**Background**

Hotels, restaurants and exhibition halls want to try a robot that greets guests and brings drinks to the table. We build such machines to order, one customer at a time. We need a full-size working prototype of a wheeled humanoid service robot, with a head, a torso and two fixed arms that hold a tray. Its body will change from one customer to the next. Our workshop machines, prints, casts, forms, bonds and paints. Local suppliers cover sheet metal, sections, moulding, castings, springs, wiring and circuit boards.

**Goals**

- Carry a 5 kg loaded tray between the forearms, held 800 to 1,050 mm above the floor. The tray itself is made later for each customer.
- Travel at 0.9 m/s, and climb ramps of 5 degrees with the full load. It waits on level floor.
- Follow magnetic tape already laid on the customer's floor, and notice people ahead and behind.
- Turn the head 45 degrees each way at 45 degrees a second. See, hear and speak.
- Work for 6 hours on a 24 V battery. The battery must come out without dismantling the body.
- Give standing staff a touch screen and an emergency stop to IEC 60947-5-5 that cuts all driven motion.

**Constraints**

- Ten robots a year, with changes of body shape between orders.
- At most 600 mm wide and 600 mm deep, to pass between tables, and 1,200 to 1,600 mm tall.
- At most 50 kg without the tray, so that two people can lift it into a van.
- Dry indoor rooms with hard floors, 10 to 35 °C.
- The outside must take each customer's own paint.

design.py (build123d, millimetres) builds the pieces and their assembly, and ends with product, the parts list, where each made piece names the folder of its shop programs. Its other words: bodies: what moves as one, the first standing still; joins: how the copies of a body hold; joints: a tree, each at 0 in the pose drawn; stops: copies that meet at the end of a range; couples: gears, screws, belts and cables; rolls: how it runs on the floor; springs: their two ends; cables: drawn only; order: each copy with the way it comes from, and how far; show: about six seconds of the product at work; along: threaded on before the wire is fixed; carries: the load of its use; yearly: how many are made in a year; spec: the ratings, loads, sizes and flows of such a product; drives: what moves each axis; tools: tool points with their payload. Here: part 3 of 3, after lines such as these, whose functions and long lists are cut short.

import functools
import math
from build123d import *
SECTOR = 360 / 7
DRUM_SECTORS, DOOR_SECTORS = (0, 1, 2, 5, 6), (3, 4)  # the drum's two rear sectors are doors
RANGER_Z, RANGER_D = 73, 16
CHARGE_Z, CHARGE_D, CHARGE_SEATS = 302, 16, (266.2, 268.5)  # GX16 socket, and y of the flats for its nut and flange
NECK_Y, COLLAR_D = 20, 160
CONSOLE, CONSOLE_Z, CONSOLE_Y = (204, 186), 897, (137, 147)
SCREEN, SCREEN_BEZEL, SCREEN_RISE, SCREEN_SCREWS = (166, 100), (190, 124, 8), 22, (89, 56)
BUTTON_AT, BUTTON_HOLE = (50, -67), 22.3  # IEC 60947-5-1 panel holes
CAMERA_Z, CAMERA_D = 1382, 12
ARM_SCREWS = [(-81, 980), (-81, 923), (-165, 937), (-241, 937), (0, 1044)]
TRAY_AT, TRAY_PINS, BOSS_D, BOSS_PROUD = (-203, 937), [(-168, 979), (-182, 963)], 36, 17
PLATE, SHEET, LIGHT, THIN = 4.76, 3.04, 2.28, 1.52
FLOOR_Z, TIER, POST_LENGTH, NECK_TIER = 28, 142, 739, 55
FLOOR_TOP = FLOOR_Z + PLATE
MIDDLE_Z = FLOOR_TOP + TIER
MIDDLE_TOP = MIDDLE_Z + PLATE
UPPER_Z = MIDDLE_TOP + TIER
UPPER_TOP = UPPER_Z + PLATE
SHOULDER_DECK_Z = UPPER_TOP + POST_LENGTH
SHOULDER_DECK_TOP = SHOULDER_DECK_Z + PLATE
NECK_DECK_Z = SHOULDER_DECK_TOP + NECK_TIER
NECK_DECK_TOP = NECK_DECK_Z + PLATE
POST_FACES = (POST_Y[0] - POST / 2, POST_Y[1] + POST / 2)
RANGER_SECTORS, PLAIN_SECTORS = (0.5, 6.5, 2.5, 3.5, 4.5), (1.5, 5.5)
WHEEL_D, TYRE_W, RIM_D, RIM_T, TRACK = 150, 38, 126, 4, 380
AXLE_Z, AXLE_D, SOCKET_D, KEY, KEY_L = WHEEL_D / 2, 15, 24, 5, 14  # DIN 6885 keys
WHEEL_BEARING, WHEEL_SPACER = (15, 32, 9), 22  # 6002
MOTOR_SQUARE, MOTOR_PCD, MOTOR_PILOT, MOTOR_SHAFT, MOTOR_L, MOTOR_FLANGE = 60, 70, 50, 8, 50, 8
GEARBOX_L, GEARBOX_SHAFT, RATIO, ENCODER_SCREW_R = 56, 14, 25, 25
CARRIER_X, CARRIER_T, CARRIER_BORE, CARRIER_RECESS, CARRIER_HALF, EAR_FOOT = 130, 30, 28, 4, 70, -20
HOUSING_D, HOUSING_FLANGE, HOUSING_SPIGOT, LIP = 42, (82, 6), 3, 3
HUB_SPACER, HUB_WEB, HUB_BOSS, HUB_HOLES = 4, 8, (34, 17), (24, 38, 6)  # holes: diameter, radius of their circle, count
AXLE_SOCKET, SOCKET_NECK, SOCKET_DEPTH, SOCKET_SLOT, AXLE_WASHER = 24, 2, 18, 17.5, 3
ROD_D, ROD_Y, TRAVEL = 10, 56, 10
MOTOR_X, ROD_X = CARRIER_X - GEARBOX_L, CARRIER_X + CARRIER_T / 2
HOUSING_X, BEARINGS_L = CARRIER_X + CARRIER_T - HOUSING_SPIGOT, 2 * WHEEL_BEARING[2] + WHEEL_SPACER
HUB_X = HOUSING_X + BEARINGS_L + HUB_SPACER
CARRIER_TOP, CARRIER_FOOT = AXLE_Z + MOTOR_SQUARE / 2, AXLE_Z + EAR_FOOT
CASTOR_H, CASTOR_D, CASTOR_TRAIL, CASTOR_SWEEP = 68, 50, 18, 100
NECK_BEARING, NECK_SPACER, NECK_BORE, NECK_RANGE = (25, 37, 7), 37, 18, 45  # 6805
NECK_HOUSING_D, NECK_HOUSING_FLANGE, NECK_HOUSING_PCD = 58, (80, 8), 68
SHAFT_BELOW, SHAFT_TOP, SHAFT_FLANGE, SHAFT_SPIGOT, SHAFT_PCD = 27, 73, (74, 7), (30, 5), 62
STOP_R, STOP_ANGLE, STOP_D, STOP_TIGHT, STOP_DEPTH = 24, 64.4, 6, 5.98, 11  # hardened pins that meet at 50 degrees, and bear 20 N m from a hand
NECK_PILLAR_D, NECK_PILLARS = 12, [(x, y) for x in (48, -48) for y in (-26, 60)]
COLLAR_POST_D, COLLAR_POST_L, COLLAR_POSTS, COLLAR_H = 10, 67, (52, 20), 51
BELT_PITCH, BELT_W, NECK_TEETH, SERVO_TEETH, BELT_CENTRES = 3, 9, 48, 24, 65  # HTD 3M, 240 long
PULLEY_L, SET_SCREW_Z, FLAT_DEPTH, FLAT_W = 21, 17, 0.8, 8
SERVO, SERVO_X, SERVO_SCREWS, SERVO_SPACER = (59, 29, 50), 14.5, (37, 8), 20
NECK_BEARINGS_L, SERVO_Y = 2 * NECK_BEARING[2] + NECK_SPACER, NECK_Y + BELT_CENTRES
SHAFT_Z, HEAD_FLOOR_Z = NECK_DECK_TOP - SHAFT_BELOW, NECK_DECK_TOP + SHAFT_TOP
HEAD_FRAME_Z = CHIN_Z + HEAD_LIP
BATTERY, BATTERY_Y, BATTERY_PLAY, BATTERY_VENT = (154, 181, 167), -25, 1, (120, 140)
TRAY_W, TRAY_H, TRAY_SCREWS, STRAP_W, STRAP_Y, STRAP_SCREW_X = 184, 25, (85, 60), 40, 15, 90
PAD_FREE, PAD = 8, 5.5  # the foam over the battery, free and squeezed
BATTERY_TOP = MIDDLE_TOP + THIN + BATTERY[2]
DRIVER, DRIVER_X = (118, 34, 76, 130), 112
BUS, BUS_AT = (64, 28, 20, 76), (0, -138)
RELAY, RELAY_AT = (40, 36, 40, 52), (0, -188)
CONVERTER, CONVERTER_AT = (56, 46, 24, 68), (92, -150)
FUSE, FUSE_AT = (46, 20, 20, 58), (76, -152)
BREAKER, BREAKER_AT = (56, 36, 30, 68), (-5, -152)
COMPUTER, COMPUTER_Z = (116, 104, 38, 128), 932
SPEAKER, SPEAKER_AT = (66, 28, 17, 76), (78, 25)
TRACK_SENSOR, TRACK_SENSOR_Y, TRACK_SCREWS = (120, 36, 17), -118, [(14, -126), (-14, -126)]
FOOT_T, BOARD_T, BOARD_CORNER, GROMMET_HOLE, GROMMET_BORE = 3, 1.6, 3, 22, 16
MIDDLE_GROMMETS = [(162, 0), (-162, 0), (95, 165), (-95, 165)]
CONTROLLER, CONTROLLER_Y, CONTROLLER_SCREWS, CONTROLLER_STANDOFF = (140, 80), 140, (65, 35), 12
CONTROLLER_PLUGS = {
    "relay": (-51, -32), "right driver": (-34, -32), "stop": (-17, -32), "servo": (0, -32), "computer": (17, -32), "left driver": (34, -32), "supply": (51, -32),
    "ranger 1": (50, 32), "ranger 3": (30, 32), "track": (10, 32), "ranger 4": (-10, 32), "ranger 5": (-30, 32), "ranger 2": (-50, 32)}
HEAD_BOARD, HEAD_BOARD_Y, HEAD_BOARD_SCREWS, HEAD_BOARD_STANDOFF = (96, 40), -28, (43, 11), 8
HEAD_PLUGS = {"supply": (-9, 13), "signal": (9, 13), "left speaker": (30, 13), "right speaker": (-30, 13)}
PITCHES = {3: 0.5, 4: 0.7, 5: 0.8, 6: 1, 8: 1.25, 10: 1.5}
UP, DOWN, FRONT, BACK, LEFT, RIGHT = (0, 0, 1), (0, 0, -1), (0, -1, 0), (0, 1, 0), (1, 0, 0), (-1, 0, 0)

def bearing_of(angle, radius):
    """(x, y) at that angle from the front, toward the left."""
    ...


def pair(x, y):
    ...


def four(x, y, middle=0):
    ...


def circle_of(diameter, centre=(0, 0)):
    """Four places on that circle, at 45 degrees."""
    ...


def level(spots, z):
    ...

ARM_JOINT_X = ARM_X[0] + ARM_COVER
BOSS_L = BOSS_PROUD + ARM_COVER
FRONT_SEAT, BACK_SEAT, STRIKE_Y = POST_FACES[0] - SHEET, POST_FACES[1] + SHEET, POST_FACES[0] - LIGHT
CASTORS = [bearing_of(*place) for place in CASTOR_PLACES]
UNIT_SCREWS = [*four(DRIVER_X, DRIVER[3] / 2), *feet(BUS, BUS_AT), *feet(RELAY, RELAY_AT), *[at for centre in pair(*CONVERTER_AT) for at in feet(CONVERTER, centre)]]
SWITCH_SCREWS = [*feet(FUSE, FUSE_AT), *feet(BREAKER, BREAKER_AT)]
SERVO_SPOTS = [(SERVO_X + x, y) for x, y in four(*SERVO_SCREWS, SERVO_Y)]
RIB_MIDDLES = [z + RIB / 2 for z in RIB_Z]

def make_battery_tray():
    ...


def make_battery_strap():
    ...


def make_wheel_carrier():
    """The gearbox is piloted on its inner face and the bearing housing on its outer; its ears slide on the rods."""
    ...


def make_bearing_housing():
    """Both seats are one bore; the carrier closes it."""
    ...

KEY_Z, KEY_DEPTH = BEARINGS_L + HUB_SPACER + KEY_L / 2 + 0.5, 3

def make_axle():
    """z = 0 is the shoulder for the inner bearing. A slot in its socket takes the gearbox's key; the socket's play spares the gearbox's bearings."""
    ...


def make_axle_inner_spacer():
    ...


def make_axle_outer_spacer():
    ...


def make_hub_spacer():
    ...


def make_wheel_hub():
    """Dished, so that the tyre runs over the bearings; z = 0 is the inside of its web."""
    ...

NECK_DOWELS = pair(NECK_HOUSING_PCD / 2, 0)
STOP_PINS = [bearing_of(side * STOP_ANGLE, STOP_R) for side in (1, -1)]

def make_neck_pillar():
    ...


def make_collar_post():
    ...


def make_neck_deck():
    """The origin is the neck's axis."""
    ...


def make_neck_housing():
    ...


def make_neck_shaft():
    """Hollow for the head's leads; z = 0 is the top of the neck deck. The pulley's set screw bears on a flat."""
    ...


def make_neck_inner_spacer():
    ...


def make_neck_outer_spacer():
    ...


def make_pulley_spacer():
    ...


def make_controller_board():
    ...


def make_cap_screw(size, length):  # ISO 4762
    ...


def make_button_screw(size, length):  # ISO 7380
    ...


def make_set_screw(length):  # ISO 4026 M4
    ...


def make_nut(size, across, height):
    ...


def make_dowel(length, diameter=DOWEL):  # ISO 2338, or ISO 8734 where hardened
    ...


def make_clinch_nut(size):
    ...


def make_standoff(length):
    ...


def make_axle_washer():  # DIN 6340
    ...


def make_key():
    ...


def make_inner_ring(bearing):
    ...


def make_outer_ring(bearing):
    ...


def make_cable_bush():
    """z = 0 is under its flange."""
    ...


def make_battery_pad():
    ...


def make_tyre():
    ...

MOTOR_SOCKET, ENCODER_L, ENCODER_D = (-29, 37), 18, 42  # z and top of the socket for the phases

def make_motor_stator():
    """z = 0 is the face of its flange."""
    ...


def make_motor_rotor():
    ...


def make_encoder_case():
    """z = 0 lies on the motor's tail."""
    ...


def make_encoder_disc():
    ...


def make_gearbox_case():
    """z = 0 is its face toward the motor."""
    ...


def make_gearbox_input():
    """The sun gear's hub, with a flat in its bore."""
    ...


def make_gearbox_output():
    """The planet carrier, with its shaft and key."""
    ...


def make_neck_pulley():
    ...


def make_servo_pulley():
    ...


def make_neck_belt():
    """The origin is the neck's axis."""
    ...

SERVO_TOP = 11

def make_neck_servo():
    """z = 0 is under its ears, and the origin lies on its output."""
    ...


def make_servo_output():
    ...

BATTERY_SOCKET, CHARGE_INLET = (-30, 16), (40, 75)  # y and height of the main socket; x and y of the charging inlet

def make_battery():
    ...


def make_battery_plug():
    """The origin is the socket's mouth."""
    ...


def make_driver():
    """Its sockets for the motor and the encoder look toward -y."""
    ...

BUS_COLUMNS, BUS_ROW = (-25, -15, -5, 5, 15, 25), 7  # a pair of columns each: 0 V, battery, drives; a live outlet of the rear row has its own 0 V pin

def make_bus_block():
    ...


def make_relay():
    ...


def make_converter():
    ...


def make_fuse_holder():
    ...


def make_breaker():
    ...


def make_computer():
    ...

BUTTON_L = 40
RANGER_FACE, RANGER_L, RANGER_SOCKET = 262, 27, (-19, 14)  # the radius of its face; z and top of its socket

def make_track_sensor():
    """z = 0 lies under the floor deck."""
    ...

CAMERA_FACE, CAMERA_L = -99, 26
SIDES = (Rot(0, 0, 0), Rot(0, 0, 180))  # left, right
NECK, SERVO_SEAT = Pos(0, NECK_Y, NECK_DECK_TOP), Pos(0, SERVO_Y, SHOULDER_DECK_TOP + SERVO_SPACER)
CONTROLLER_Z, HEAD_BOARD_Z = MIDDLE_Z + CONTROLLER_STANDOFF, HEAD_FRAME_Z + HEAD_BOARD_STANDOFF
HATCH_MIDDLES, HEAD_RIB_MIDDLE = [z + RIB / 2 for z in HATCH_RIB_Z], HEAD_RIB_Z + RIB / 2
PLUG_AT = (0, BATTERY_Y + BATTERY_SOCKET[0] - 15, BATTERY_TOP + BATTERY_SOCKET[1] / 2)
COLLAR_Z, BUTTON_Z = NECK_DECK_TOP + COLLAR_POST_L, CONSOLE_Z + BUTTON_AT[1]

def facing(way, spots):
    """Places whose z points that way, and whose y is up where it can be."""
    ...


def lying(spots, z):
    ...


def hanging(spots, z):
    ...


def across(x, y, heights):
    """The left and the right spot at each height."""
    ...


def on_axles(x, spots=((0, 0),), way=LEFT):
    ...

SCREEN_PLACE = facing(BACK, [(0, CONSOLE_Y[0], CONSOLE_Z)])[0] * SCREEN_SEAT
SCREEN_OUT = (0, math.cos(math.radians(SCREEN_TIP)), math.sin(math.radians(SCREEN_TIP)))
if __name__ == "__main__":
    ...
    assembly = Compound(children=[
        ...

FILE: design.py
        *[place * make_wheel_carrier() for place in on_axles(CARRIER_X)],  # Wheel carrier
        *[place * make_bearing_housing() for place in on_axles(HOUSING_X)],  # Bearing housing
        *[place * make_cap_screw(5, 45) for place in on_axles(HOUSING_X + HOUSING_SPIGOT + HOUSING_FLANGE[1], circle_of(MOTOR_PCD))],  # Gearbox screw
        *[place * make_outer_ring(WHEEL_BEARING) for x in (0, BEARINGS_L - WHEEL_BEARING[2]) for place in on_axles(HOUSING_X + x)],  # Wheel bearing outer ring
        *[place * make_inner_ring(WHEEL_BEARING) for x in (0, BEARINGS_L - WHEEL_BEARING[2]) for place in on_axles(HOUSING_X + x)],  # Wheel bearing inner ring
        *[place * make_axle_outer_spacer() for place in on_axles(HOUSING_X + WHEEL_BEARING[2])],  # Axle outer spacer
        *[place * make_axle_inner_spacer() for place in on_axles(HOUSING_X + WHEEL_BEARING[2])],  # Axle inner spacer
        *[place * make_axle() for place in on_axles(HOUSING_X)],  # Axle
        *[place * make_hub_spacer() for place in on_axles(HUB_X - HUB_SPACER)],  # Hub spacer
        *[place * Plane((AXLE_D / 2 - KEY_DEPTH, 0, KEY_Z), x_dir=UP, z_dir=LEFT).location * make_key() for place in on_axles(HOUSING_X)],  # Key
        *[place * make_wheel_hub() for place in on_axles(HUB_X)],  # Wheel hub
        *[place * make_tyre() for place in on_axles((TRACK - TYRE_W) / 2)],  # Tyre
        *[place * make_axle_washer() for place in on_axles(HUB_X + HUB_BOSS[1])],  # Axle washer
        *[place * make_button_screw(6, 16) for place in on_axles(HUB_X + HUB_BOSS[1] + AXLE_WASHER)],  # Axle screw
        *[place * make_gearbox_case() for place in on_axles(MOTOR_X)],  # Gearbox case
        *[place * make_gearbox_input() for place in on_axles(MOTOR_X)],  # Gearbox input
        *[place * make_gearbox_output() for place in on_axles(MOTOR_X)],  # Gearbox output
        *[place * make_motor_stator() for place in on_axles(MOTOR_X)],  # Motor stator
        *[place * make_motor_rotor() for place in on_axles(MOTOR_X)],  # Motor rotor
        *[place * make_cap_screw(4, 16) for place in on_axles(MOTOR_X - MOTOR_FLANGE, circle_of(MOTOR_PCD), RIGHT)],  # Motor screw
        *[place * make_encoder_case() for place in on_axles(MOTOR_X - MOTOR_L)],  # Encoder case
        *[place * make_encoder_disc() for place in on_axles(MOTOR_X - MOTOR_L)],  # Encoder disc
        *[place * make_cap_screw(3, 8) for place in on_axles(MOTOR_X - MOTOR_L - FOOT_T, pair(ENCODER_SCREW_R, 0), RIGHT)],  # Encoder screw

        *[place * make_neck_pillar() for place in lying(NECK_PILLARS, SHOULDER_DECK_TOP)],  # Neck pillar
        *[place * make_button_screw(5, 16) for place in hanging(NECK_PILLARS, SHOULDER_DECK_Z) + lying(NECK_PILLARS, NECK_DECK_TOP)],  # Neck pillar screw
        NECK * Pos(0, 0, -PLATE) * make_neck_deck(),  # Neck deck-1
        NECK * make_neck_housing(),  # Neck housing-1
        *[NECK * place * make_button_screw(5, 12) for place in hanging(circle_of(NECK_HOUSING_PCD), -PLATE)],  # Neck housing screw
        *[NECK * place * make_dowel(12) for place in lying(NECK_DOWELS, -4)],  # Neck dowel
        *[NECK * place * make_dowel(18, STOP_D) for place in lying(STOP_PINS, NECK_BEARINGS_L + LIP - 9)],  # Stop pin
        NECK * Pos(0, -STOP_R, SHAFT_TOP - 17) * make_dowel(24, STOP_D),  # Head pin-1
        *[NECK * Pos(0, 0, z) * make_outer_ring(NECK_BEARING) for z in (0, NECK_BEARINGS_L - NECK_BEARING[2])],  # Neck bearing outer ring
        *[NECK * Pos(0, 0, z) * make_inner_ring(NECK_BEARING) for z in (0, NECK_BEARINGS_L - NECK_BEARING[2])],  # Neck bearing inner ring
        NECK * Pos(0, 0, NECK_BEARING[2]) * make_neck_outer_spacer(),  # Neck outer spacer-1
        NECK * Pos(0, 0, NECK_BEARING[2]) * make_neck_inner_spacer(),  # Neck inner spacer-1
        NECK * make_neck_shaft(),  # Neck shaft-1
        *[NECK * place * make_cable_bush() for place in hanging([(0, 0)], -SHAFT_BELOW) + lying([(0, 0)], SHAFT_TOP + SHAFT_SPIGOT[1])],  # Cable bush
        NECK * Pos(0, 0, PULLEY_L - SHAFT_BELOW) * make_pulley_spacer(),  # Pulley spacer-1
        Pos(0, NECK_Y, SHAFT_Z) * make_neck_pulley(),  # Neck pulley-1
        Pos(0, SERVO_Y, SHAFT_Z) * make_servo_pulley(),  # Servo pulley-1
        Pos(0, NECK_Y, SHAFT_Z + 2) * make_neck_belt(),  # Neck belt-1
        *[place * make_set_screw(6) for place in facing(LEFT, [(d / 2 - FLAT_DEPTH + 6, y, SHAFT_Z + SET_SCREW_Z) for d, y in ((NECK_BEARING[0], NECK_Y), (MOTOR_SHAFT, SERVO_Y))])],  # Set screw
        SERVO_SEAT * make_neck_servo(),  # Neck servo-1
        SERVO_SEAT * make_servo_output(),  # Servo output-1
        *[place * make_nut(3, 5.5, SERVO_SPACER) for place in lying(SERVO_SPOTS, SHOULDER_DECK_TOP)],  # Servo spacer
        *[place * make_cap_screw(3, 10) for place in hanging(SERVO_SPOTS, SHOULDER_DECK_Z) + lying(SERVO_SPOTS, SHOULDER_DECK_TOP + SERVO_SPACER + FOOT_T)],  # Servo screw
        *[place * make_collar_post() for place in lying(four(*COLLAR_POSTS, NECK_Y), NECK_DECK_TOP)],  # Collar post
        *[place * make_button_screw(4, 12) for place in hanging(four(*COLLAR_POSTS, NECK_Y), NECK_DECK_Z)],  # Collar post screw

        Pos(0, BATTERY_Y, MIDDLE_TOP) * make_battery_tray(),  # Battery tray-1
        *[place * make_button_screw(4, 6) for place in lying(four(*TRAY_SCREWS, BATTERY_Y), MIDDLE_TOP + THIN)],  # Tray screw
        Pos(0, BATTERY_Y, MIDDLE_TOP + THIN) * make_battery(),  # Battery-1
        Pos(PLUG_AT) * make_battery_plug(),  # Battery plug-1
        Pos(0, STRAP_Y, UPPER_TOP) * make_battery_strap(),  # Battery strap-1
        Pos(0, STRAP_Y, BATTERY_TOP + PAD) * make_battery_pad(),  # Battery pad-1
        *[place * make_clinch_nut(5) for place in hanging(pair(STRAP_SCREW_X, STRAP_Y), UPPER_Z)],  # Strap nut
        *[place * make_button_screw(5, 10) for place in lying(pair(STRAP_SCREW_X, STRAP_Y), UPPER_TOP + THIN)],  # Strap screw
        *[side * Pos(DRIVER_X, 0, MIDDLE_TOP) * Rot(0, 0, 90) * make_driver() for side in SIDES],  # Driver
        Pos(*BUS_AT, MIDDLE_TOP) * make_bus_block(),  # Bus block-1
        Pos(*RELAY_AT, MIDDLE_TOP) * make_relay(),  # Relay-1
        Pos(*CONVERTER_AT, MIDDLE_TOP) * make_converter(),  # Converter 12 V-1
        Pos(-CONVERTER_AT[0], CONVERTER_AT[1], MIDDLE_TOP) * Rot(0, 0, 180) * make_converter(),  # Converter 5 V-1
        Pos(*FUSE_AT, UPPER_TOP) * make_fuse_holder(),  # Fuse holder-1
        Pos(*BREAKER_AT, UPPER_TOP) * make_breaker(),  # Breaker-1
        *[place * make_cap_screw(4, 8) for place in lying(UNIT_SCREWS, MIDDLE_TOP + FOOT_T) + lying(SWITCH_SCREWS, UPPER_TOP + FOOT_T)],  # Unit screw
        *[place * make_standoff(CONTROLLER_STANDOFF) for place in lying(four(*CONTROLLER_SCREWS, CONTROLLER_Y), MIDDLE_Z)],  # Controller standoff
        Pos(0, CONTROLLER_Y, CONTROLLER_Z) * make_controller_board(),  # Controller board-1
        *[place * make_button_screw(3, 6) for place in lying(four(*CONTROLLER_SCREWS, CONTROLLER_Y), CONTROLLER_Z + BOARD_T)],  # Controller screw
        *[place * make_computer() for place in facing(FRONT, [(0, POST_FACES[1], COMPUTER_Z)])],  # Computer
        *[place * make_cap_screw(4, 8) for place in facing(FRONT, across(COMPUTER[3] / 2, POST_FACES[1] - FOOT_T, [COMPUTER_Z]))],  # Computer screw
        *[place * make_clinch_nut(4) for place in facing(BACK, across(COMPUTER[3] / 2, BACK_SEAT, [COMPUTER_Z]))],  # Computer nut
        Pos(0, TRACK_SENSOR_Y, FLOOR_Z) * make_track_sensor(),  # Track sensor-1
        *[place * make_button_screw(4, 12) for place in lying(TRACK_SCREWS, FLOOR_TOP)],  # Sensor screw
    ])


# ======== The product

CREAM, YELLOW, IVORY = "#ebe2ae plastic", "#e9dc9a plastic", "#ece6c0 plastic"  # natural ABS, unpainted
AMBER = "#d8b018 plastic"
ALUMINIUM, SHEET_ALUMINIUM, STEEL = "aluminium 6061-T6", "aluminium 5052-H32", "mild steel S235"


def made(material, finish, *names, **more):
    return {name: {"folder": name.lower().replace(" ", "_"), "material": material, "finish": finish, **more} for name in names}


def standard(size, *names):
    return {name: {"bought": size} for name in names}


def unit(what, material, finish, grams, *threads):
    return {"bought": what, "material": material, "finish": finish, "grams": grams, **({"threads": sum(threads, [])} if threads else {})}


def thread(size, spots, start, end, male=False, pitch=None):
    return [{"male": male, "d": size, "pitch": pitch or PITCHES[size], "from": [*at, start], "to": [*at, end]} for at in spots]


def set_screw_thread(inside, hub):
    return [{"male": False, "d": 4, "pitch": PITCHES[4], "from": [hub / 2, 0, SET_SCREW_Z], "to": [inside / 2, 0, SET_SCREW_Z]}]


def copies(name, last, first=1):
    return [f"{name}-{k}" for k in range(first, last + 1)]


def share(name, side, each=1):
    """Of copies that are listed left side first, those of one side (1 or 2)."""
    return copies(name, side * each, (side - 1) * each + 1)


CENTRE = [(0, 0)]
MOTOR = "brushless servo motor 24 V 100 W 3000 rpm, 0.32 N m, 60 mm flange"
GEARBOX = f"planetary gearbox {RATIO}:1, 60 mm, 16 N m, keyed shaft {GEARBOX_SHAFT}"
ENCODER = "incremental encoder 1000 lines 5 V, hollow shaft 8"
CASTOR = "swivel castor 50 mm, polyurethane wheel, M10 stem, 40 kg"
NECK_SERVO = "geared CAN servo 12 V 12 W with magnetic encoder, 1.1 N m rated, 2.8 peak"

pieces = {
    **made("ABS", IVORY, "Ranger block", "Band block", "Left front haunch", "Right front haunch", "Left rear haunch", "Right rear haunch"),
    **made("ABS", IVORY, "Left front waist", "Right front waist", "Left rear waist", "Right rear waist", "Left arm", "Right arm", "Left arm cover", "Right arm cover"),
    **made("ABS", CREAM, "Drum block", "Tail block", "Back waist", "Hatch", "Chest back", "Left front flank", "Right front flank", "Left rear flank", "Right rear flank"),
    **made("ABS", CREAM, "Collar", "Head floor", "Console", "Boss cap", "Wiring door"),
    **made("ABS", YELLOW, "Apron", "Chest front", "Front yoke", "Rear yoke", "Top plate"),
    **made("ABS", YELLOW, "Ring rib", "Lower chest rib", "Upper chest rib", "Back rib", "Hatch rib", "Chin rib", "Cover rib"),
    **made("ABS", CREAM, "Chin", "Crown", "Left cheek", "Right cheek", "Head cover", "Ear rim", inside=AMBER),
    **made(STEEL, "zinc steel", "Floor deck", "Castor bridge", "Hatch strike"),
    **made("steel DC01", "zinc steel", "Battery tray", "Battery strap"),
    **made(SHEET_ALUMINIUM, "aluminium", "Middle deck", "Upper deck", "Shoulder deck", "Neck deck", "Back panel", "Cross plate", "Arm plate", "Head frame"),
    **made("aluminium 6063-T6", "aluminium", "Post"),

    **made(ALUMINIUM, "aluminium", "Pillar", "Crossbar", "Shoulder flange", "Neck pillar", "Collar post", "Neck housing", "Neck shaft"),
    **made(ALUMINIUM, "aluminium", "Wheel carrier", "Bearing housing", "Wheel hub", "Neck inner spacer", "Neck outer spacer", "Pulley spacer"),
    **made(ALUMINIUM, "grey anodised aluminium", "Tray boss"),
    **made("stainless steel 303", "stainless steel", "Axle", "Axle inner spacer", "Axle outer spacer", "Hub spacer"),
    **made("hardened shaft steel", "steel", "Guide rod"),
    **made("stainless steel 304", "stainless steel", "Suspension spring"),
    **made("rubber NR", "black rubber", "Bump buffer", "Droop buffer"),
    **made("FR4", "green plastic", "Controller board", "Head board"),

    **standard("ISO4762 M3x8", "Encoder screw"), **standard("ISO4762 M3x10", "Servo screw"),
    **standard("ISO4762 M4x8", "Unit screw", "Computer screw"), **standard("ISO4762 M4x10", "Chest front screw", "Chin screw"),
    **standard("ISO4762 M4x12", "Ring screw"), **standard("ISO4762 M4x16", "Chest back screw", "Cover screw", "Motor screw"),
    **standard("ISO4762 M4x20", "Head screw"), **standard("ISO4762 M5x16", "Shoulder screw"), **standard("ISO4762 M5x45", "Gearbox screw"),
    **standard("ISO4762 M6x20", "Flange screw"), **standard("ISO4762 M8x16", "Boss screw"), **standard("ISO4762 M8x20", "Post screw"),
    **standard("ISO7380 M3x6", "Head board screw", "Controller screw"), **standard("ISO7380 M3x16", "Screen screw"),
    **standard("ISO7380 M4x6", "Tray screw"), **standard("ISO7380 M4x12", "Collar post screw", "Sensor screw"),
    **standard("ISO7380 M5x8", "Bridge screw"), **standard("ISO7380 M5x10", "Strike screw", "Plate screw", "Strap screw"),
    **standard("ISO7380 M5x12", "Neck housing screw"), **standard("ISO7380 M5x16", "Rod screw", "Neck pillar screw"),
    **standard("ISO7380 M6x16", "Pillar screw", "Crossbar screw", "Axle screw"),
    **standard("ISO10642 M3x16", "Arm screw"), **standard("ISO10642 M4x12", "Collar screw", "Door screw"),
    **standard("TAPPING 2.9x9.5", "Speaker screw"), **standard("ISO4026 M4x6", "Set screw"), **standard("ISO7040 M10", "Castor nut"),
    **standard("ISO2338 4x12", "Shoulder dowel", "Neck dowel"), **standard("ISO2338 4x16", "Hatch pin"),
    **standard("INSERT M3x6", "Arm insert"), **standard("INSERT M4x8", "Ring insert", "Chest insert", "Chin insert", "Door insert"),
    **standard("CLINCH M4", "Panel nut", "Cover nut", "Computer nut"), **standard("CLINCH M5", "Strap nut"),
    **standard(f"STANDOFF M3x{HEAD_BOARD_STANDOFF}", "Head standoff"), **standard(f"STANDOFF M3x{CONTROLLER_STANDOFF}", "Controller standoff"),
    **standard("MAGNET 10x3", "Magnet"),
    **standard("BEARING 6002", "Wheel bearing outer ring", "Wheel bearing inner ring"),
    **standard("BEARING 6805", "Neck bearing outer ring", "Neck bearing inner ring"),
    "Stop pin": unit("ISO 8734 hardened dowel 6 m6 x 18", "steel", "steel", 4),
    "Head pin": unit("ISO 8734 hardened dowel 6 m6 x 24", "steel", "steel", 5.3),
    "Axle washer": unit("DIN 6340 thick washer M6", "steel", "blackened steel", 4.5),
    "Key": unit("DIN 6885 A parallel key 5 x 5 x 14", "steel", "steel", 2.5),
    "Upper bush": unit("sintered bronze flanged bush 10 x 14 x 20", "bronze", "bronze", 13),
    "Lower bush": unit("sintered bronze flanged bush 10 x 14 x 20", "bronze", "bronze", 13),
    "Slot nut": unit("T-slot nut M5 for an 8 mm slot", "steel", "zinc steel", 8, thread(5, CENTRE, -0.5, -7.2)),
    "Servo spacer": unit("hexagon spacer M3 x 20, tapped through", "brass", "brass", 3.5, thread(3, CENTRE, 0, SERVO_SPACER)),
    "Grommet": unit("rubber grommet for a 22 mm hole, bore 16", "rubber", "black rubber", 3),
    "Cable bush": unit("nylon cable bush for an 18 mm hole", "PA6", "black plastic", 0.6),
    "Battery pad": unit("self-adhesive foam pad 140 x 30 x 8", "foam", "black rubber", 5),
    "Tyre": unit("polyurethane tyre ring 150 x 38, bore 126", "rubber", "dark grey rubber", 230),
    "Motor stator": unit(MOTOR, "aluminium", "black paint", 640, thread(3, pair(ENCODER_SCREW_R, 0), -MOTOR_L, 7 - MOTOR_L)),
    "Motor rotor": unit(MOTOR, "steel", "steel", 190),
    "Encoder case": unit(ENCODER, "PC", "black plastic", 30),
    "Encoder disc": unit(ENCODER, "PC", "black plastic", 2),
    "Gearbox case": unit(GEARBOX, "aluminium", "aluminium", 520, thread(4, circle_of(MOTOR_PCD), 0, 14), thread(5, circle_of(MOTOR_PCD), GEARBOX_L, GEARBOX_L - 14)),
    "Gearbox input": unit(GEARBOX, "steel", "steel", 70),
    "Gearbox output": unit(GEARBOX, "steel", "steel", 250),
    "Castor stem": unit(CASTOR, "steel", "zinc steel", 55, thread(10, CENTRE, CASTOR_H, CASTOR_H + 17, male=True)),
    "Castor fork": unit(CASTOR, "steel", "zinc steel", 85),
    "Castor wheel": unit(CASTOR, "PA6", "dark grey plastic", 42),
    "Neck servo": unit(NECK_SERVO, "aluminium", "black paint", 150),
    "Servo output": unit(NECK_SERVO, "steel", "steel", 22),
    "Neck pulley": unit(f"timing pulley HTD 3M, {NECK_TEETH} teeth, bore 25", "aluminium", "aluminium", 52, set_screw_thread(NECK_BEARING[0], 38)),
    "Servo pulley": unit(f"timing pulley HTD 3M, {SERVO_TEETH} teeth, bore 8", "aluminium", "aluminium", 17, set_screw_thread(MOTOR_SHAFT, 20)),
    "Neck belt": unit("timing belt HTD 240-3M-9", "rubber", "black rubber", 5),
    "Battery": unit("LiFePO4 battery pack 24 V 20 Ah with protection board, thermistor and fused charging port, 40 A", "ABS", "black plastic", 5200),
    "Battery plug": unit("keyed two-pole battery plug with a catch, 50 A", "PC", "red plastic", 35),
    "Driver": unit("servo driver 24 V, 10 A rated, 20 A peak, CAN, encoder input, dynamic brake", "aluminium", "black paint", 270),
    "Bus block": unit("distribution block, three potentials, 40 A, with two-pole outlets", "PA6", "grey plastic", 70),
    "Relay": unit("DC relay 24 V 40 A, coil 12 V 1.8 W", "PA6", "black plastic", 70),
    "Converter 12 V": unit("DC-DC converter 24 V to 12 V 6 A", "aluminium", "aluminium", 110),
    "Converter 5 V": unit("DC-DC converter 24 V to 5 V 3 A", "aluminium", "aluminium", 100),
    "Fuse holder": unit("splash-proof fuse holder with blade fuse 20 A 32 V", "PA6", "black plastic", 30),
    "Breaker": unit("splash-proof circuit breaker and main switch 25 A 48 V DC", "PA6", "black plastic", 90),
    "Computer": unit("fanless computer 12 V 10 W with Wi-Fi, in a finned case", "aluminium", "black paint", 520),
    "Screen": unit("touch screen 7 inch, 5 V 3 W, panel mount", "ABS", "black plastic", 380, thread(3, four(*SCREEN_SCREWS), 0, 7)),
    "Stop button": unit("emergency stop button 22 mm, latching, normally closed, 5 A", "PA6", "red plastic", 45, thread(22, CENTRE, 0, -22, True, 1)),
    "Power button": unit("push button 22 mm, 5 A", "stainless steel", "stainless steel", 35, thread(22, CENTRE, 0, -22, True, 1)),
    "Button nut": unit("panel nut M22 x 1", "brass", "nickel", 8, thread(22, CENTRE, 0, 4, pitch=1)),
    "Charge socket": unit("charging socket GX16, keyed, 29 V 5 A", "zinc", "nickel", 12, thread(CHARGE_D, CENTRE, 0, -9, True, 1)),
    "Socket nut": unit("panel nut M16 x 1", "brass", "nickel", 3, thread(CHARGE_D, CENTRE, 0, 3, pitch=1)),
    "Ranger": unit("ultrasonic range sensor 12 V 0.2 W, 40 kHz, open-collector echo line", "ABS", "#5a4018 plastic", 14),
    "Track sensor": unit("magnetic track sensor 12 V 1 W, CAN, reads markers beside the tape", "aluminium", "black paint", 130, thread(4, [(x, y - TRACK_SENSOR_Y) for x, y in TRACK_SCREWS], 0, -9)),
    "Camera": unit("USB bullet camera with microphone, 12 mm, 5 V 0.8 W", "aluminium", "#5a4a20 paint", 9),
    "Speaker": unit("boxed loudspeaker 8 ohm 3 W", "ABS", "black plastic", 28),
}

# ---- What moves

SIDE_NAMES = {1: "left", 2: "right"}
SHELL_OF_HEAD = ["Chin-1", "Crown-1", "Left cheek-1", "Right cheek-1", "Head cover-1", "Chin rib-1", "Cover rib-1", "Camera-1", *copies("Ear rim", 2)]
bodies = {
    "frame": [],
    "head": [*SHELL_OF_HEAD, "Head floor-1", "Head frame-1", "Head board-1", "Head pin-1", "Neck shaft-1", "Neck inner spacer-1", "Pulley spacer-1", "Neck pulley-1", "Set screw-1",
             *[c for name in ("Chin insert", "Chin screw", "Cover nut", "Cover screw", "Speaker", "Neck bearing inner ring", "Cable bush") for c in copies(name, 2)],
             *[c for name in ("Head screw", "Head standoff", "Head board screw", "Speaker screw") for c in copies(name, 4)]],
    "servo output": ["Servo output-1", "Servo pulley-1", "Set screw-2"]}
joints = [
    {"name": "neck", "type": "hinge", "on": "frame", "moves": "head", "at": [0, NECK_Y, NECK_DECK_TOP], "axis": UP, "range": [-NECK_RANGE, NECK_RANGE]},
    {"name": "neck servo", "type": "hinge", "on": "frame", "moves": "servo output", "at": [0, SERVO_Y, SHAFT_Z], "axis": UP}]
couples = [{"follows": "neck servo", "drive": "neck", "between": ["Servo pulley-1", "Neck pulley-1"], "belt": "Neck belt-1"}]
drives = [{"joint": "neck", "by": ["Neck servo-1", "Servo output-1"], "rated": 2, "peak": 5, "speed": 45}]
stops, springs, wheels = [], [], []
for k, side in SIDE_NAMES.items():
    sign, carrier, wheel, rotor = 3 - 2 * k, f"{side} carrier", f"{side} wheel", f"{side} rotor"
    bodies[carrier] = [*[f"{name}-{k}" for name in ("Wheel carrier", "Bearing housing", "Axle outer spacer", "Gearbox case", "Motor stator", "Encoder case")],
                       *share("Upper bush", k, 2), *share("Lower bush", k, 2), *share("Gearbox screw", k, 4), *share("Motor screw", k, 4), *share("Encoder screw", k, 2),
                       f"Wheel bearing outer ring-{k}", f"Wheel bearing outer ring-{k + 2}"]
    bodies[wheel] = [*[f"{name}-{k}" for name in ("Axle", "Axle inner spacer", "Hub spacer", "Key", "Wheel hub", "Tyre", "Axle washer", "Axle screw", "Gearbox output")],
                     f"Wheel bearing inner ring-{k}", f"Wheel bearing inner ring-{k + 2}"]
    bodies[rotor] = [f"{name}-{k}" for name in ("Motor rotor", "Gearbox input", "Encoder disc")]
    joints += [
        {"name": f"{side} suspension", "type": "slide", "on": "frame", "moves": carrier, "at": [sign * ROD_X, 0, AXLE_Z], "axis": UP, "range": [-TRAVEL, TRAVEL]},
        {"name": wheel, "type": "hinge", "on": carrier, "moves": wheel, "at": [sign * TRACK / 2, 0, AXLE_Z], "axis": LEFT},
        {"name": rotor, "type": "hinge", "on": carrier, "moves": rotor, "at": [sign * MOTOR_X, 0, AXLE_Z], "axis": LEFT}]
    couples.append({"follows": rotor, "drive": wheel, "ratio": RATIO, "between": [f"Gearbox input-{k}", f"Gearbox output-{k}"], "unit": True})
    drives.append({"joint": wheel, "by": [f"Motor stator-{k}", f"Motor rotor-{k}"], "rated": 7, "peak": 14, "speed": 720})
    stops += [{"joint": f"{side} suspension", "at": TRAVEL, "between": [f"Upper bush-{2 * k}", f"Bump buffer-{2 * k}"]},
              {"joint": f"{side} suspension", "at": -TRAVEL, "between": [f"Lower bush-{2 * k}", f"Droop buffer-{2 * k}"]}]
    springs += [{"copy": copy, "from": [carrier, [sign * ROD_X, y, CARRIER_TOP]], "to": ["frame", [sign * ROD_X, y, MIDDLE_Z]]}
                for copy, y in zip(share("Suspension spring", k, 2), (sign * ROD_Y, -sign * ROD_Y))]
    wheels.append([wheel, f"Tyre-{k}"])
for k, (x, y) in enumerate(CASTORS, 1):
    fork, wheel = f"castor {k} fork", f"castor {k} wheel"
    bodies[fork], bodies[wheel] = [f"Castor fork-{k}"], [f"Castor wheel-{k}"]
    joints += [{"name": f"castor {k} swivel", "type": "hinge", "on": "frame", "moves": fork, "at": [x, y, CASTOR_H - 8], "axis": UP},
               {"name": wheel, "type": "hinge", "on": fork, "moves": wheel, "at": [x, y + CASTOR_TRAIL, CASTOR_D / 2], "axis": LEFT}]
    wheels.append([wheel, f"Castor wheel-{k}"])

# ---- Joins


def joined(how, these, those):
    """Each of these to its own one of those, or all to the same."""
    return [[a, b, how] for a, b in zip(these, [those] * len(these) if isinstance(those, str) else those)]


def glued(*chain):
    names = [name if name[-1].isdigit() else f"{name}-1" for name in chain]
    return joined("glue", names, names[1:])


def twice(names, times=2):
    return [name for name in names for _ in range(times)]


BAND = ["Ranger block-1", "Band block-1", "Ranger block-3", "Ranger block-4", "Ranger block-5", "Band block-2", "Ranger block-2"]  # round from the front
DRUM = dict(zip(DRUM_SECTORS, copies("Drum block", len(DRUM_SECTORS))))
joins = [
    *glued(*BAND, BAND[0]), *glued(*[DRUM[k] for k in (5, 6, 0, 1, 2)]), *glued(BAND[4], DRUM[5]), *[join for k in DRUM for join in glued(BAND[k], DRUM[k], "Ring rib")],
    *glued(DRUM[0], "Apron", "Left front haunch", "Left rear haunch", "Tail block", "Right rear haunch", "Right front haunch", "Apron"),
    *joined("glue", ["Left front haunch-1", "Left rear haunch-1", "Right rear haunch-1", "Right front haunch-1"], [DRUM[k] for k in (1, 2, 5, 6)]),
    *glued("Left front haunch", "Left front waist", "Left rear waist", "Back waist", "Right rear waist", "Right front waist", "Right front haunch"),
    *glued("Left rear haunch", "Left rear waist"), *glued("Right rear haunch", "Right rear waist"), *glued("Tail block", "Back waist"),
    *glued("Chest front", "Left front flank", "Front yoke", "Right front flank", "Chest front", "Front yoke"), *glued("Lower chest rib", "Chest front", "Upper chest rib"),
    *glued("Chest back", "Left rear flank", "Rear yoke", "Right rear flank", "Chest back", "Rear yoke"), *glued("Back rib-1", "Chest back", "Back rib-2"),
    *glued("Console", "Chest back"), *glued("Top plate", "Collar"), *glued("Hatch rib-1", "Hatch", "Hatch rib-2"),
    *glued("Chin rib", "Chin", "Left cheek", "Crown", "Right cheek", "Chin"), *glued("Ear rim-1", "Left cheek"), *glued("Ear rim-2", "Right cheek"),
    *glued("Cover rib", "Head cover"), *glued("Camera", "Crown"), *glued("Battery pad", "Battery strap"),
    *joined("glue", copies("Ranger", 5), copies("Ranger block", 5)), *joined("glue", copies("Boss cap", 2), copies("Tray boss", 2)),
    *joined("glue", copies("Tyre", 2), copies("Wheel hub", 2)), *joined("glue", copies("Magnet", 4), twice(copies("Hatch rib", 2))),
    *joined("magnet", copies("Magnet", 4), copies("Hatch strike", 4)), *joined("glue", copies("Hatch pin", 4), twice(copies("Hatch rib", 2))),
    *joined("press", [*copies("Ring insert", 5), *copies("Door insert", 4)], "Ring rib-1"), *joined("press", copies("Chin insert", 2), "Chin rib-1"),
    *joined("press", copies("Chest insert", 4), twice(["Lower chest rib-1", "Upper chest rib-1"])),
    *joined("press", copies("Arm insert", 10), twice(["Left arm-1", "Right arm-1"], len(ARM_SCREWS))),
    *joined("press", [*copies("Panel nut", 4), *copies("Computer nut", 2)], "Back panel-1"), *joined("press", copies("Strap nut", 2), "Upper deck-1"),
    *joined("press", [*copies("Cover nut", 2), *copies("Head standoff", 4)], "Head frame-1"), *joined("press", copies("Controller standoff", 4), "Middle deck-1"),
    *joined("press", copies("Shoulder dowel", 2), copies("Shoulder flange", 2)),
    *joined("press", [*copies("Neck dowel", 2), *copies("Stop pin", 2)], "Neck housing-1"),
    *joined("press", ["Head pin-1", *copies("Neck bearing inner ring", 2)], "Neck shaft-1"), *joined("glue", copies("Cable bush", 2), "Neck shaft-1"),
    *joined("press", copies("Wheel bearing inner ring", 4), copies("Axle", 2) * 2), *joined("press", copies("Encoder disc", 2), copies("Motor rotor", 2)),
    *joined("press", [*copies("Upper bush", 4), *copies("Lower bush", 4)], twice(copies("Wheel carrier", 2)) * 2),
    *joined("press", [*copies("Bump buffer", 4), *copies("Droop buffer", 4)], copies("Guide rod", 4) * 2),
    *joined("press", ["Battery plug-1"], "Battery-1"),  # its own catch holds it, and a hand pulls it off
    *joined("rests", ["Battery-1"], "Battery tray-1")]  # the strap and its pad hold it down

# ---- Order of assembly


def put(what, way, travel):
    """A name without its number is the only copy."""
    names = [what] if isinstance(what, str) else what
    return {"put": [n if n[0] == "@" or n.rpartition("-")[2].isdigit() else f"{n}-1" for n in names], "from": list(way), "travel": travel}


def first(what):
    return {"put": put(what, UP, 0)["put"]}


def group(name, *steps):
    return {"group": name, "steps": list(steps)}


def outward(angle):
    return (*bearing_of(angle, 1), 0)


def wheel_unit(k):
    sign = 3 - 2 * k
    out, inboard = (sign, 0, 0), (-sign, 0, 0)
    one = lambda *names: [f"{name}-{k}" for name in names]
    bearing = lambda n: [f"Wheel bearing outer ring-{n}", f"Wheel bearing inner ring-{n}"]
    return [
        group(f"wheel {k}", first(one("Wheel hub")), put(one("Tyre"), out, 45)),
        group(f"carrier {k}", first(one("Wheel carrier")), put(share("Upper bush", k, 2), UP, 25), put(share("Lower bush", k, 2), DOWN, 35)),
        group(f"wheel unit {k}", first(one("Bearing housing")), put(bearing(k + 2), inboard, 45), put(one("Axle outer spacer", "Axle inner spacer"), inboard, 40),
              put(bearing(k), inboard, 15), put(one("Axle"), inboard, 70), put(f"@carrier {k}", inboard, 35),
              put(one("Gearbox case", "Gearbox input", "Gearbox output"), inboard, 35), put(share("Gearbox screw", k, 4), out, 50),
              put(one("Motor stator", "Motor rotor"), inboard, 30), put(share("Motor screw", k, 4), inboard, 65),
              put(one("Encoder case", "Encoder disc"), inboard, 20), put(share("Encoder screw", k, 2), inboard, 30),
              put(one("Hub spacer"), out, 25), put(one("Key"), (0, sign, 0), 45), put(f"@wheel {k}", out, 50), put(one("Axle washer"), out, 10), put(one("Axle screw"), out, 20))]


def arm(k):
    sign, shell = 3 - 2 * k, f"{SIDE_NAMES[k].capitalize()} arm"
    out, inboard = (sign, 0, 0), (-sign, 0, 0)
    return [
        group(f"flange {k}", first(f"Shoulder flange-{k}"), put(f"Shoulder dowel-{k}", out, 15)),
        group(f"boss {k}", first(f"Tray boss-{k}"), put(f"Boss cap-{k}", inboard, 10)),
        group(f"arm {k}", first(shell), put(share("Arm insert", k, len(ARM_SCREWS)), inboard, 15)),
        put(f"@flange {k}", out, 60), put(share("Flange screw", k, 2), out, 30), put(f"{shell} cover", out, 70), put(f"Arm plate-{k}", out, 60),
        put(share("Shoulder screw", k, 4), out, 60), put(f"@boss {k}", inboard, 25), put(f"Boss screw-{k}", out, 30),
        put(f"@arm {k}", out, 60), {"put": share("Arm screw", k, len(ARM_SCREWS)), "path": [[-sign * 45, 0, 0], [0, -300, 0]]}]


# Every screw that goes into metal is set with medium threadlocker.
order = [
    first("Floor deck"), put("Track sensor", DOWN, 11), put(copies("Sensor screw", 2), UP, 20),
    put(copies("Castor bridge", 4), UP, 20), put(copies("Bridge screw", 16), UP, 45),
    *[put([f"Castor {part}-{k}" for part in ("stem", "fork", "wheel")], DOWN, 80) for k in range(1, 5)], put(copies("Castor nut", 4), UP, 25),
    put([*copies("Pillar", 4), *copies("Guide rod", 4)], UP, 60), put([*copies("Pillar screw", 4), *copies("Rod screw", 4)], DOWN, 20),
    put(copies("Droop buffer", 4), UP, 150), *wheel_unit(1), *wheel_unit(2), put("@wheel unit 1", UP, 180), put("@wheel unit 2", UP, 180),
    put(copies("Bump buffer", 4), UP, 65), put(copies("Suspension spring", 4), UP, 75),
    group("middle deck", first("Middle deck"), put(copies("Controller standoff", 4), DOWN, 15), put(copies("Grommet", 4), UP, 15),
          put(copies("Pillar", 8, 5), UP, 20), put(copies("Pillar screw", 8, 5), DOWN, 20), put("Battery tray", UP, 150), put(copies("Tray screw", 4), UP, 150),
          put([*copies("Driver", 2), "Bus block", "Relay", "Converter 12 V", "Converter 5 V", "Controller board"], UP, 150),
          put([*copies("Unit screw", len(UNIT_SCREWS)), *copies("Controller screw", 4)], UP, 150)),
    put("@middle deck", UP, 20), put([*copies("Pillar screw", 12, 9), *copies("Rod screw", 8, 5)], UP, 165),
    group("upper deck", first("Upper deck"), put(copies("Strap nut", 2), DOWN, 10), put(copies("Grommet", 8, 5), UP, 15), put(["Fuse holder", "Breaker"], UP, 20),
          put(copies("Unit screw", len(UNIT_SCREWS) + len(SWITCH_SCREWS), len(UNIT_SCREWS) + 1), UP, 45), put(copies("Post", 4), UP, 40), put(copies("Post screw", 4), DOWN, 25)),
    put("@upper deck", UP, 20), put(copies("Pillar screw", 16, 13), UP, 25),
    *[put(copies("Slot nut", 2 * k + 2, 2 * k + 1), UP, SHOULDER_DECK_Z - z + 15) for k, z in enumerate(HATCH_MIDDLES + RIB_MIDDLES * 2)],
    put([*copies("Hatch strike", 4), *copies("Cross plate", 2)], FRONT, 20), put([*copies("Strike screw", 4), *copies("Plate screw", 4)], FRONT, 20),
    group("back panel", first("Back panel"), put(copies("Panel nut", 4), FRONT, 10), put(copies("Computer nut", 2), BACK, 10),
          put("Computer", FRONT, 10), put(copies("Computer screw", 2), FRONT, 45)),
    put("@back panel", BACK, 50), put(copies("Plate screw", 8, 5), BACK, 20),

    group("ring rib", first("Ring rib"), put(copies("Ring insert", 5), DOWN, 15),
          *[put(share("Door insert", n, 2), outward(SECTOR * k), 15) for n, k in enumerate(DOOR_SECTORS, 1)]),
    group("base shell", first(BAND[0]), *[put(name, outward(SECTOR * (k + 0.5)), 60) for k, name in enumerate(BAND) if k],
          *[put(f"Ranger-{n}", outward(SECTOR * k + 180), 30) for n, k in enumerate(RANGER_SECTORS, 1)],
          *[put(name, outward(SECTOR * k), 60) for k, name in DRUM.items()], put("@ring rib", UP, 110),
          *[put(name, UP, 180) for name in ("Apron", "Left front haunch", "Left rear haunch", "Tail block", "Right rear haunch", "Right front haunch")],
          put("Charge socket", BACK, 20), {"put": ["Socket nut-1"], "path": [[0, -150, 0], [0, 0, 170]]},
          *[put(name, UP, 310) for name in ("Left front waist", "Left rear waist", "Back waist", "Right rear waist", "Right front waist")]),
    put("@base shell", UP, 1060), put(copies("Ring screw", 5), DOWN, 165),
    *[put(f"Wiring door-{n}", outward(SECTOR * k), 40) for n, k in enumerate(DOOR_SECTORS, 1)],
    *[put(share("Door screw", n, 2), outward(SECTOR * k), 20) for n, k in enumerate(DOOR_SECTORS, 1)],

    group("neck", first("Neck housing"), put(copies("Stop pin", 2), UP, 15), put(copies("Neck dowel", 2), DOWN, 15),
          put(["Neck bearing outer ring-2", "Neck bearing inner ring-2"], DOWN, 60), put(["Neck outer spacer", "Neck inner spacer"], DOWN, 55),
          put(["Neck bearing outer ring-1", "Neck bearing inner ring-1"], DOWN, 15), put("Neck deck", DOWN, 15), put(copies("Neck housing screw", 4), DOWN, 20),
          put(copies("Collar post", 4), UP, 70), put(copies("Collar post screw", 4), DOWN, 20), put("Neck shaft", UP, 105), put("Head pin", UP, 25),
          put("Pulley spacer", DOWN, 35), put("Neck pulley", DOWN, 30), put("Set screw-1", LEFT, 55), put("Cable bush-1", DOWN, 15), put("Cable bush-2", UP, 15)),
    group("servo", first(["Neck servo", "Servo output"]), put("Servo pulley", UP, 30), put("Set screw-2", LEFT, 50)),
    group("shoulder deck", first("Shoulder deck"), put("Grommet-9", UP, 15), put(["Crossbar", *copies("Neck pillar", 4), *copies("Servo spacer", 4)], UP, 20),
          put([*copies("Crossbar screw", 4), *copies("Neck pillar screw", 4), *copies("Servo screw", 4)], DOWN, 20),
          put("@servo", UP, 80), put(copies("Servo screw", 8, 5), UP, 50)),
    put("@shoulder deck", UP, 30), put(copies("Post screw", 8, 5), UP, 90), put("@neck", UP, 40), put(copies("Neck pillar screw", 8, 5), UP, 100),
    {"put": ["Neck belt-1"], "in_place": "threaded"},  # endless: it is worked over the pulleys with the servo slid forward
    *arm(1), *arm(2),

    group("chest front", first("Chest front"), put(["Lower chest rib", "Upper chest rib"], BACK, 80), put(copies("Chest insert", 4), BACK, 15),
          put("Front yoke", UP, 30), put("Left front flank", LEFT, 30), put("Right front flank", RIGHT, 30)),
    {"put": ["@chest front"], "path": [[0, -118, 0], [0, 0, 500]]}, put(copies("Chest front screw", 4), BACK, 175),
    group("chest back", first("Chest back"), put(copies("Back rib", 2), FRONT, 60), put("Console", BACK, 50), put("Screen", SCREEN_OUT, 45), put(["Stop button", "Power button"], BACK, 45),
          put(copies("Screen screw", 4), [-c for c in SCREEN_OUT], 55), put(copies("Button nut", 2), FRONT, 55), put("Rear yoke", UP, 30), put("Left rear flank", LEFT, 30), put("Right rear flank", RIGHT, 30)),
    put("@chest back", BACK, 160), put(copies("Chest back screw", 4), BACK, 70),
    group("collar", first("Collar"), put("Top plate", UP, 60)), put("@collar", UP, 80), put(copies("Collar screw", 4), UP, 25),

    group("head frame", first("Head frame"), put(copies("Head standoff", 4), DOWN, 15), put(copies("Cover nut", 2), FRONT, 10)),
    put("Head floor", UP, 20), put("@head frame", UP, 20), put(copies("Head screw", 4), UP, 80), put(["Head board", *copies("Speaker", 2)], UP, 70),
    put([*copies("Head board screw", 4), *copies("Speaker screw", 4)], UP, 70),
    group("head shell", first("Chin"), put("Chin rib", BACK, 70), put(copies("Chin insert", 2), BACK, 15), put("Left cheek", LEFT, 30), put("Right cheek", RIGHT, 30),
          put("Crown", UP, 45), put("Ear rim-1", LEFT, 30), put("Ear rim-2", RIGHT, 30), put("Camera", FRONT, 55)),
    put("@head shell", UP, 75), put(copies("Chin screw", 2), BACK, 210),
    group("head cover", first("Head cover"), put("Cover rib", FRONT, 60)), put("@head cover", BACK, 60), put(copies("Cover screw", 2), BACK, 55),

    {"put": ["Battery-1"], "path": [[0, 0, 215], [0, -350, 0]]}, {"put": ["Battery plug-1"], "path": [[0, -25, 0], [0, 0, 120], [0, -200, 0]]},
    group("strap", first("Battery strap"), put("Battery pad", DOWN, 30)), {"put": ["@strap"], "path": [[0, 0, 120], [0, -300, 0]]},
    {"put": copies("Strap screw", 2), "path": [[0, 0, 120], [0, -300, 0]]},
    group("hatch", first("Hatch"), put(copies("Hatch rib", 2), BACK, 40), put([*copies("Magnet", 4), *copies("Hatch pin", 4)], BACK, 20)), put("@hatch", FRONT, 220)]

# ---- Cables
# Rails
#   24 V: LiFePO4 pack, 20 Ah, 40 A -> 20 A fuse -> 25 A breaker -> bus block. Charged through the GX16 socket at 29 V, 5 A.
#   24 V drives: bus block -> 40 A relay -> bus block -> two drivers, 6 A rated and 12 A peak for each motor.
#   12 V, 6 A converter: computer 0.9 A; controller 0.1 A, and through it the relay's coil 0.15 A, neck servo 2 A peak, rangers and track sensor 0.2 A.
#   5 V, 3 A converter: head board 1 A. The computer's ports feed the screen and the camera.
#   0 V: bonded to the frame once, by a strap from the bus block to a screw in the middle deck.
# Loads and inputs
#   Each wheel motor: its driver, by a three-phase lead of 1.5 mm2; its encoder: the same driver.
#   The drivers brake electrically, and short the phases when their supply is cut. There is no parking brake: it works on level floors.
#   Drivers and neck servo: CAN from the controller. Five rangers and the track sensor: the controller's inputs. Computer: its serial port.
#   Speakers and visor lights: the head board, fed with sound and a light signal by the computer. Power button: the computer.
#   Stop button: normally closed, in series with the relay's coil and the neck servo's supply; it cuts all three drives.
# Leads to the chest's back, the base shell and the head have 150 of slack, tied to the frame; they are drawn taut
BEND = 3.7  # radius of a cable's bends, in diameters
RED, BLACK, GREY, ORANGE, GREEN = "red rubber", "black rubber", "grey rubber", "orange rubber", "green rubber"


def run(d, *corners, body="frame"):
    """A cable's points along straights between these corners."""
    points = [Vector(c) for c in corners]
    ways = [(b - a).normalized() for a, b in zip(points, points[1:])]
    through = [(points[0], ways[0])]
    for corner, before, after in zip(points[1:], ways, ways[1:]):
        back = BEND * d * math.tan(math.radians(before.get_angle(after)) / 2)
        through += [(corner - before * back, before), (corner + after * back, after)]
    return [[body, list(at), list(way)] for at, way in [*through, (points[-1], ways[-1])]]


def lead(d, finish, *corners, body="frame", then=()):
    return {"d": d, "finish": finish, "through": [*run(d, *corners, body=body), *then]}


def over(start, z, *between):
    """Corners from a terminal up to that height, along it, and down to the last point."""
    *between, end = between
    return [start, *level([start[:2], *between, end[:2]], z), end]


def on_bus(column, row):
    return BUS_AT[0] + BUS_COLUMNS[column], BUS_AT[1] + row * BUS_ROW, MIDDLE_TOP + BUS[2] - 1


def on_converter(side, x, y):
    return side * (CONVERTER_AT[0] + x), CONVERTER_AT[1] + y, MIDDLE_TOP + CONVERTER[2] - 1


def on_controller(plug):
    return CONTROLLER_PLUGS[plug][0], CONTROLLER_Y + CONTROLLER_PLUGS[plug][1], CONTROLLER_Z + BOARD_T


def on_head_board(plug):
    return HEAD_PLUGS[plug][0], HEAD_BOARD_Y + HEAD_PLUGS[plug][1], HEAD_BOARD_Z + BOARD_T


def on_computer(x, edge):
    return x, POST_FACES[1] - 18, COMPUTER_Z + edge * (COMPUTER[1] / 2 - 1)


def ranger_lead(n, under, above, hole, *between):
    start = (*bearing_of(SECTOR * RANGER_SECTORS[n - 1], RANGER_FACE + RANGER_SOCKET[0]), RANGER_Z + RANGER_SOCKET[1])
    return sensor_lead(start, f"ranger {n}", under, above, hole, *between)


def sensor_lead(start, plug, under, above, hole, *between):
    """Along the underside of the middle deck, up through a grommet and over to the controller."""
    end = on_controller(plug)
    return lead(3.5, GREY, start, *level([start[:2], *between, hole], under), *level([hole, end[:2]], MIDDLE_TOP + above), end)


def into_head(d, x, y, *corners):
    """It runs straight up the hollow shaft, and twists there."""
    return run(d, (x, y, HEAD_FLOOR_Z), *corners, body="head")


M, SWITCH_Y, PLUG_Y = MIDDLE_TOP, FUSE_AT[1], PLUG_AT[1] - 22
FUSE_Z, BREAKER_Z, RELAY_Z, DRIVER_Z = UPPER_TOP + FUSE[2] - 1, UPPER_TOP + BREAKER[2] - 1, M + RELAY[2] - 1, M + DRIVER[2] + 5
BUTTON_TAIL, NECK_ENTRY = CONSOLE_Y[1] - BUTTON_L, SHAFT_Z + 5
cables = [
    lead(4.5, RED, (8, PLUG_Y, PLUG_AT[2]), (8, -112, PLUG_AT[2]), (45, -128, 374), (FUSE_AT[0] + 17, SWITCH_Y, 374), (FUSE_AT[0] + 17, SWITCH_Y, FUSE_Z)),
    lead(4.5, RED, *over((FUSE_AT[0] - 17, SWITCH_Y, FUSE_Z), 375, (BREAKER_AT[0] + 20, SWITCH_Y, BREAKER_Z))),
    lead(4.5, RED, (BREAKER_AT[0] - 20, SWITCH_Y, BREAKER_Z), (BREAKER_AT[0] - 20, SWITCH_Y, 375), (-72, SWITCH_Y, 375), (-72, SWITCH_Y, 304), (*on_bus(2, -1)[:2], 280), on_bus(2, -1)),
    lead(4.5, BLACK, (-8, PLUG_Y, PLUG_AT[2]), (-8, -112, PLUG_AT[2]), (-45, -126, 366), (-78, -148, 366), (-78, -148, 290), (*on_bus(0, -1)[:2], 262), on_bus(0, -1)),
    lead(5, BLACK, (0, CHARGE_SEATS[1] - 14, CHARGE_Z), (0, 230, CHARGE_Z), (20, 222, PLUG_AT[2]), (CHARGE_INLET[0], 130, PLUG_AT[2]), (CHARGE_INLET[0], BATTERY_Y + CHARGE_INLET[1] + 8, PLUG_AT[2])),
    lead(2.5, GREEN, *over(on_bus(0, 1), M + 32, (CONVERTER[3] / 2 - CONVERTER_AT[0], CONVERTER_AT[1], M + FOOT_T + 4))),
    lead(4, RED, *over(on_bus(3, -1), M + 58, (-11, RELAY_AT[1] + 6, RELAY_Z))),
    lead(4, RED, *over((11, RELAY_AT[1] + 6, RELAY_Z), M + 58, on_bus(4, -1))),
    lead(6, BLACK, *over(on_bus(5, 1), M + 108, (DRIVER_X - 8, on_bus(5, 1)[1]), (DRIVER_X - 8, 0, DRIVER_Z))),
    lead(6, BLACK, *over(on_bus(4, 1), M + 108, (8 - DRIVER_X, on_bus(4, 1)[1]), (8 - DRIVER_X, 0, DRIVER_Z))),
    lead(5, BLACK, *over(on_bus(3, 1), M + 44, (40, -131), on_converter(1, -19, 0))),
    lead(5, BLACK, *over(on_bus(2, 1), M + 44, (-40, -131), on_converter(-1, -19, 0))),
    lead(4.5, BLACK, *over(on_converter(1, 19, 10), M + 50, (86, -95), (86, on_controller("supply")[1]), on_controller("supply"))),
    lead(3, BLACK, *over(on_controller("relay"), M + 70, (-86, on_controller("relay")[1]), (-86, -165), (0, RELAY_AT[1] - 10, RELAY_Z))),
    lead(4, BLACK, on_converter(1, 19, -10), (*on_converter(1, 19, -10)[:2], M + 118), (145, 10, M + 118), (145, 10, 830), (*on_computer(40, -1)[:2], 830), on_computer(40, -1)),
    lead(3.5, BLACK, on_converter(-1, 19, -10), (*on_converter(-1, 19, -10)[:2], M + 118), (-145, 10, M + 118), (-145, 10, 1030), (-4, 22, 1030), (-4, 22, NECK_ENTRY),
         then=into_head(3.5, -4, 22, *level([(-4, 22), on_head_board("supply")[:2]], 1248), on_head_board("supply"))),
    lead(3.5, GREY, on_computer(15, 1), (*on_computer(15, 1)[:2], 1020), (4, 22, 1030), (4, 22, NECK_ENTRY),
         then=into_head(3.5, 4, 22, *level([(4, 22), on_head_board("signal")[:2]], 1248), on_head_board("signal"))),
    lead(3.5, BLACK, on_computer(-15, 1), (*on_computer(-15, 1)[:2], 1020), (0, 26, 1040), (0, 26, NECK_ENTRY),
         then=into_head(3.5, 0, 26, (0, 26, 1250), (-92, 92, 1250), (-92, 92, 1362), (-40, 40, CAMERA_Z), (0, -20, CAMERA_Z), (0, CAMERA_FACE + CAMERA_L, CAMERA_Z))),
    *[lead(2.5, BLACK, *over(on_head_board(plug), 1244, (side * SPEAKER_AT[0], SPEAKER_AT[1] - 26, HEAD_FRAME_Z + SPEAKER[2])), body="head")
      for side, plug in ((1, "left speaker"), (-1, "right speaker"))],
    lead(4, GREY, on_controller("stop"), (*on_controller("stop")[:2], 270), (-4, 106, 300), (-4, 106, 600), (-BUTTON_AT[0], 66, 740), (-BUTTON_AT[0], 66, BUTTON_Z), (-BUTTON_AT[0], BUTTON_TAIL, BUTTON_Z)),
    lead(4.5, ORANGE, on_controller("servo"), (*on_controller("servo")[:2], 270), (0, 112, 300), (0, 112, 620), (-88, 70, 745), (-88, 70, 1000), (SERVO_X, 76, 1026),
         (SERVO_X, 76, SHOULDER_DECK_TOP + SERVO_SPACER + SERVO_TOP - SERVO[2])),
    lead(4, GREY, on_controller("computer"), (*on_controller("computer")[:2], 270), (4, 106, 300), (4, 106, 600), (*on_computer(-15, -1)[:2], 740), on_computer(-15, -1)),
    lead(3, GREY, (BUTTON_AT[0], BUTTON_TAIL, BUTTON_Z), (BUTTON_AT[0], 76, BUTTON_Z), (BUTTON_AT[0], 45, 850), (*on_computer(-40, -1)[:2], 850), on_computer(-40, -1)),
    lead(5, BLACK, *over(on_computer(15, -1), 838, tuple((SCREEN_PLACE * Pos(-15, -SCREEN[1] / 2, -17)).position))),
    *[lead(4, GREY, *over(on_controller(plug), M + 100, (side * (DRIVER_X + 8), on_controller(plug)[1]), (side * (DRIVER_X + 8), 0, DRIVER_Z)))
      for side, plug in ((1, "left driver"), (-1, "right driver"))],
    ranger_lead(1, 156, 30, (92, 162), (74, -140), (74, 120)), ranger_lead(3, 156, 38, (99, 165)),
    ranger_lead(2, 156, 30, (-92, 162), (-74, -140), (-74, 120)), ranger_lead(5, 156, 38, (-99, 165)), ranger_lead(4, 156, 46, (-93, 169)),
    sensor_lead((0, TRACK_SENSOR_Y + 8, FLOOR_Z + 10), "track", 150, 46, (93, 169), (68, TRACK_SENSOR_Y + 8), (68, 140))]
for k, side in SIDE_NAMES.items():  # the motor's and the encoder's lead bow freely between the wheel unit and the deck
    sign, hole = 3 - 2 * k, MIDDLE_GROMMETS[0][0]
    for d, finish, x, z, y in ((6, ORANGE, MOTOR_X - 29, MOTOR_SOCKET[1], -1), (4, GREY, MOTOR_X - MOTOR_L - ENCODER_L / 2, ENCODER_D / 2 + 4, 1)):
        socket = (sign * (DRIVER_X + DRIVER[1] / 2 + 5), sign * 9 * y, M + DRIVER[2] - 20)
        fixed = run(d, (sign * hole, sign * 3.5 * y, MIDDLE_Z - 2), (sign * hole, sign * 3.5 * y, socket[2]), socket)
        cables.append({"d": d, "finish": finish, "through": [[f"{side} carrier", [sign * x, 0, AXLE_Z + z], UP], *fixed]})

product = {
    "name": "Humanoid service robot, CNC prototype",
    "yearly": 10,
    "pieces": pieces, "bodies": bodies, "joins": joins, "joints": joints, "stops": stops, "couples": couples, "springs": springs, "drives": drives,
    "rolls": {"along": FRONT, "wheels": wheels},
    "tools": [{"on": f"Tray boss-{k}", "at": [(3 - 2 * k) * (ARM_JOINT_X - BOSS_L / 2), *TRAY_AT], "payload_kg": 2.5} for k in SIDE_NAMES],  # half of a 5 kg tray each
    "carries": [{"on": copies("Tray boss", 2), "newtons": 50}],
    "cables": cables, "order": order,
    "show": [{"move": {"roll": 700}, "seconds": 2}, {"move": {"neck": -40}, "seconds": 1}, {"light": True, "seconds": 0.5}, {"move": {"neck": 40}, "seconds": 2},
             {"move": {"neck": 0, "roll": 0}, "seconds": 2}],
    "spec": {"grams": 40000,
             "size": [542, 545, 1403], "volts": 24, "watts": 260, "run_hours": 6}}
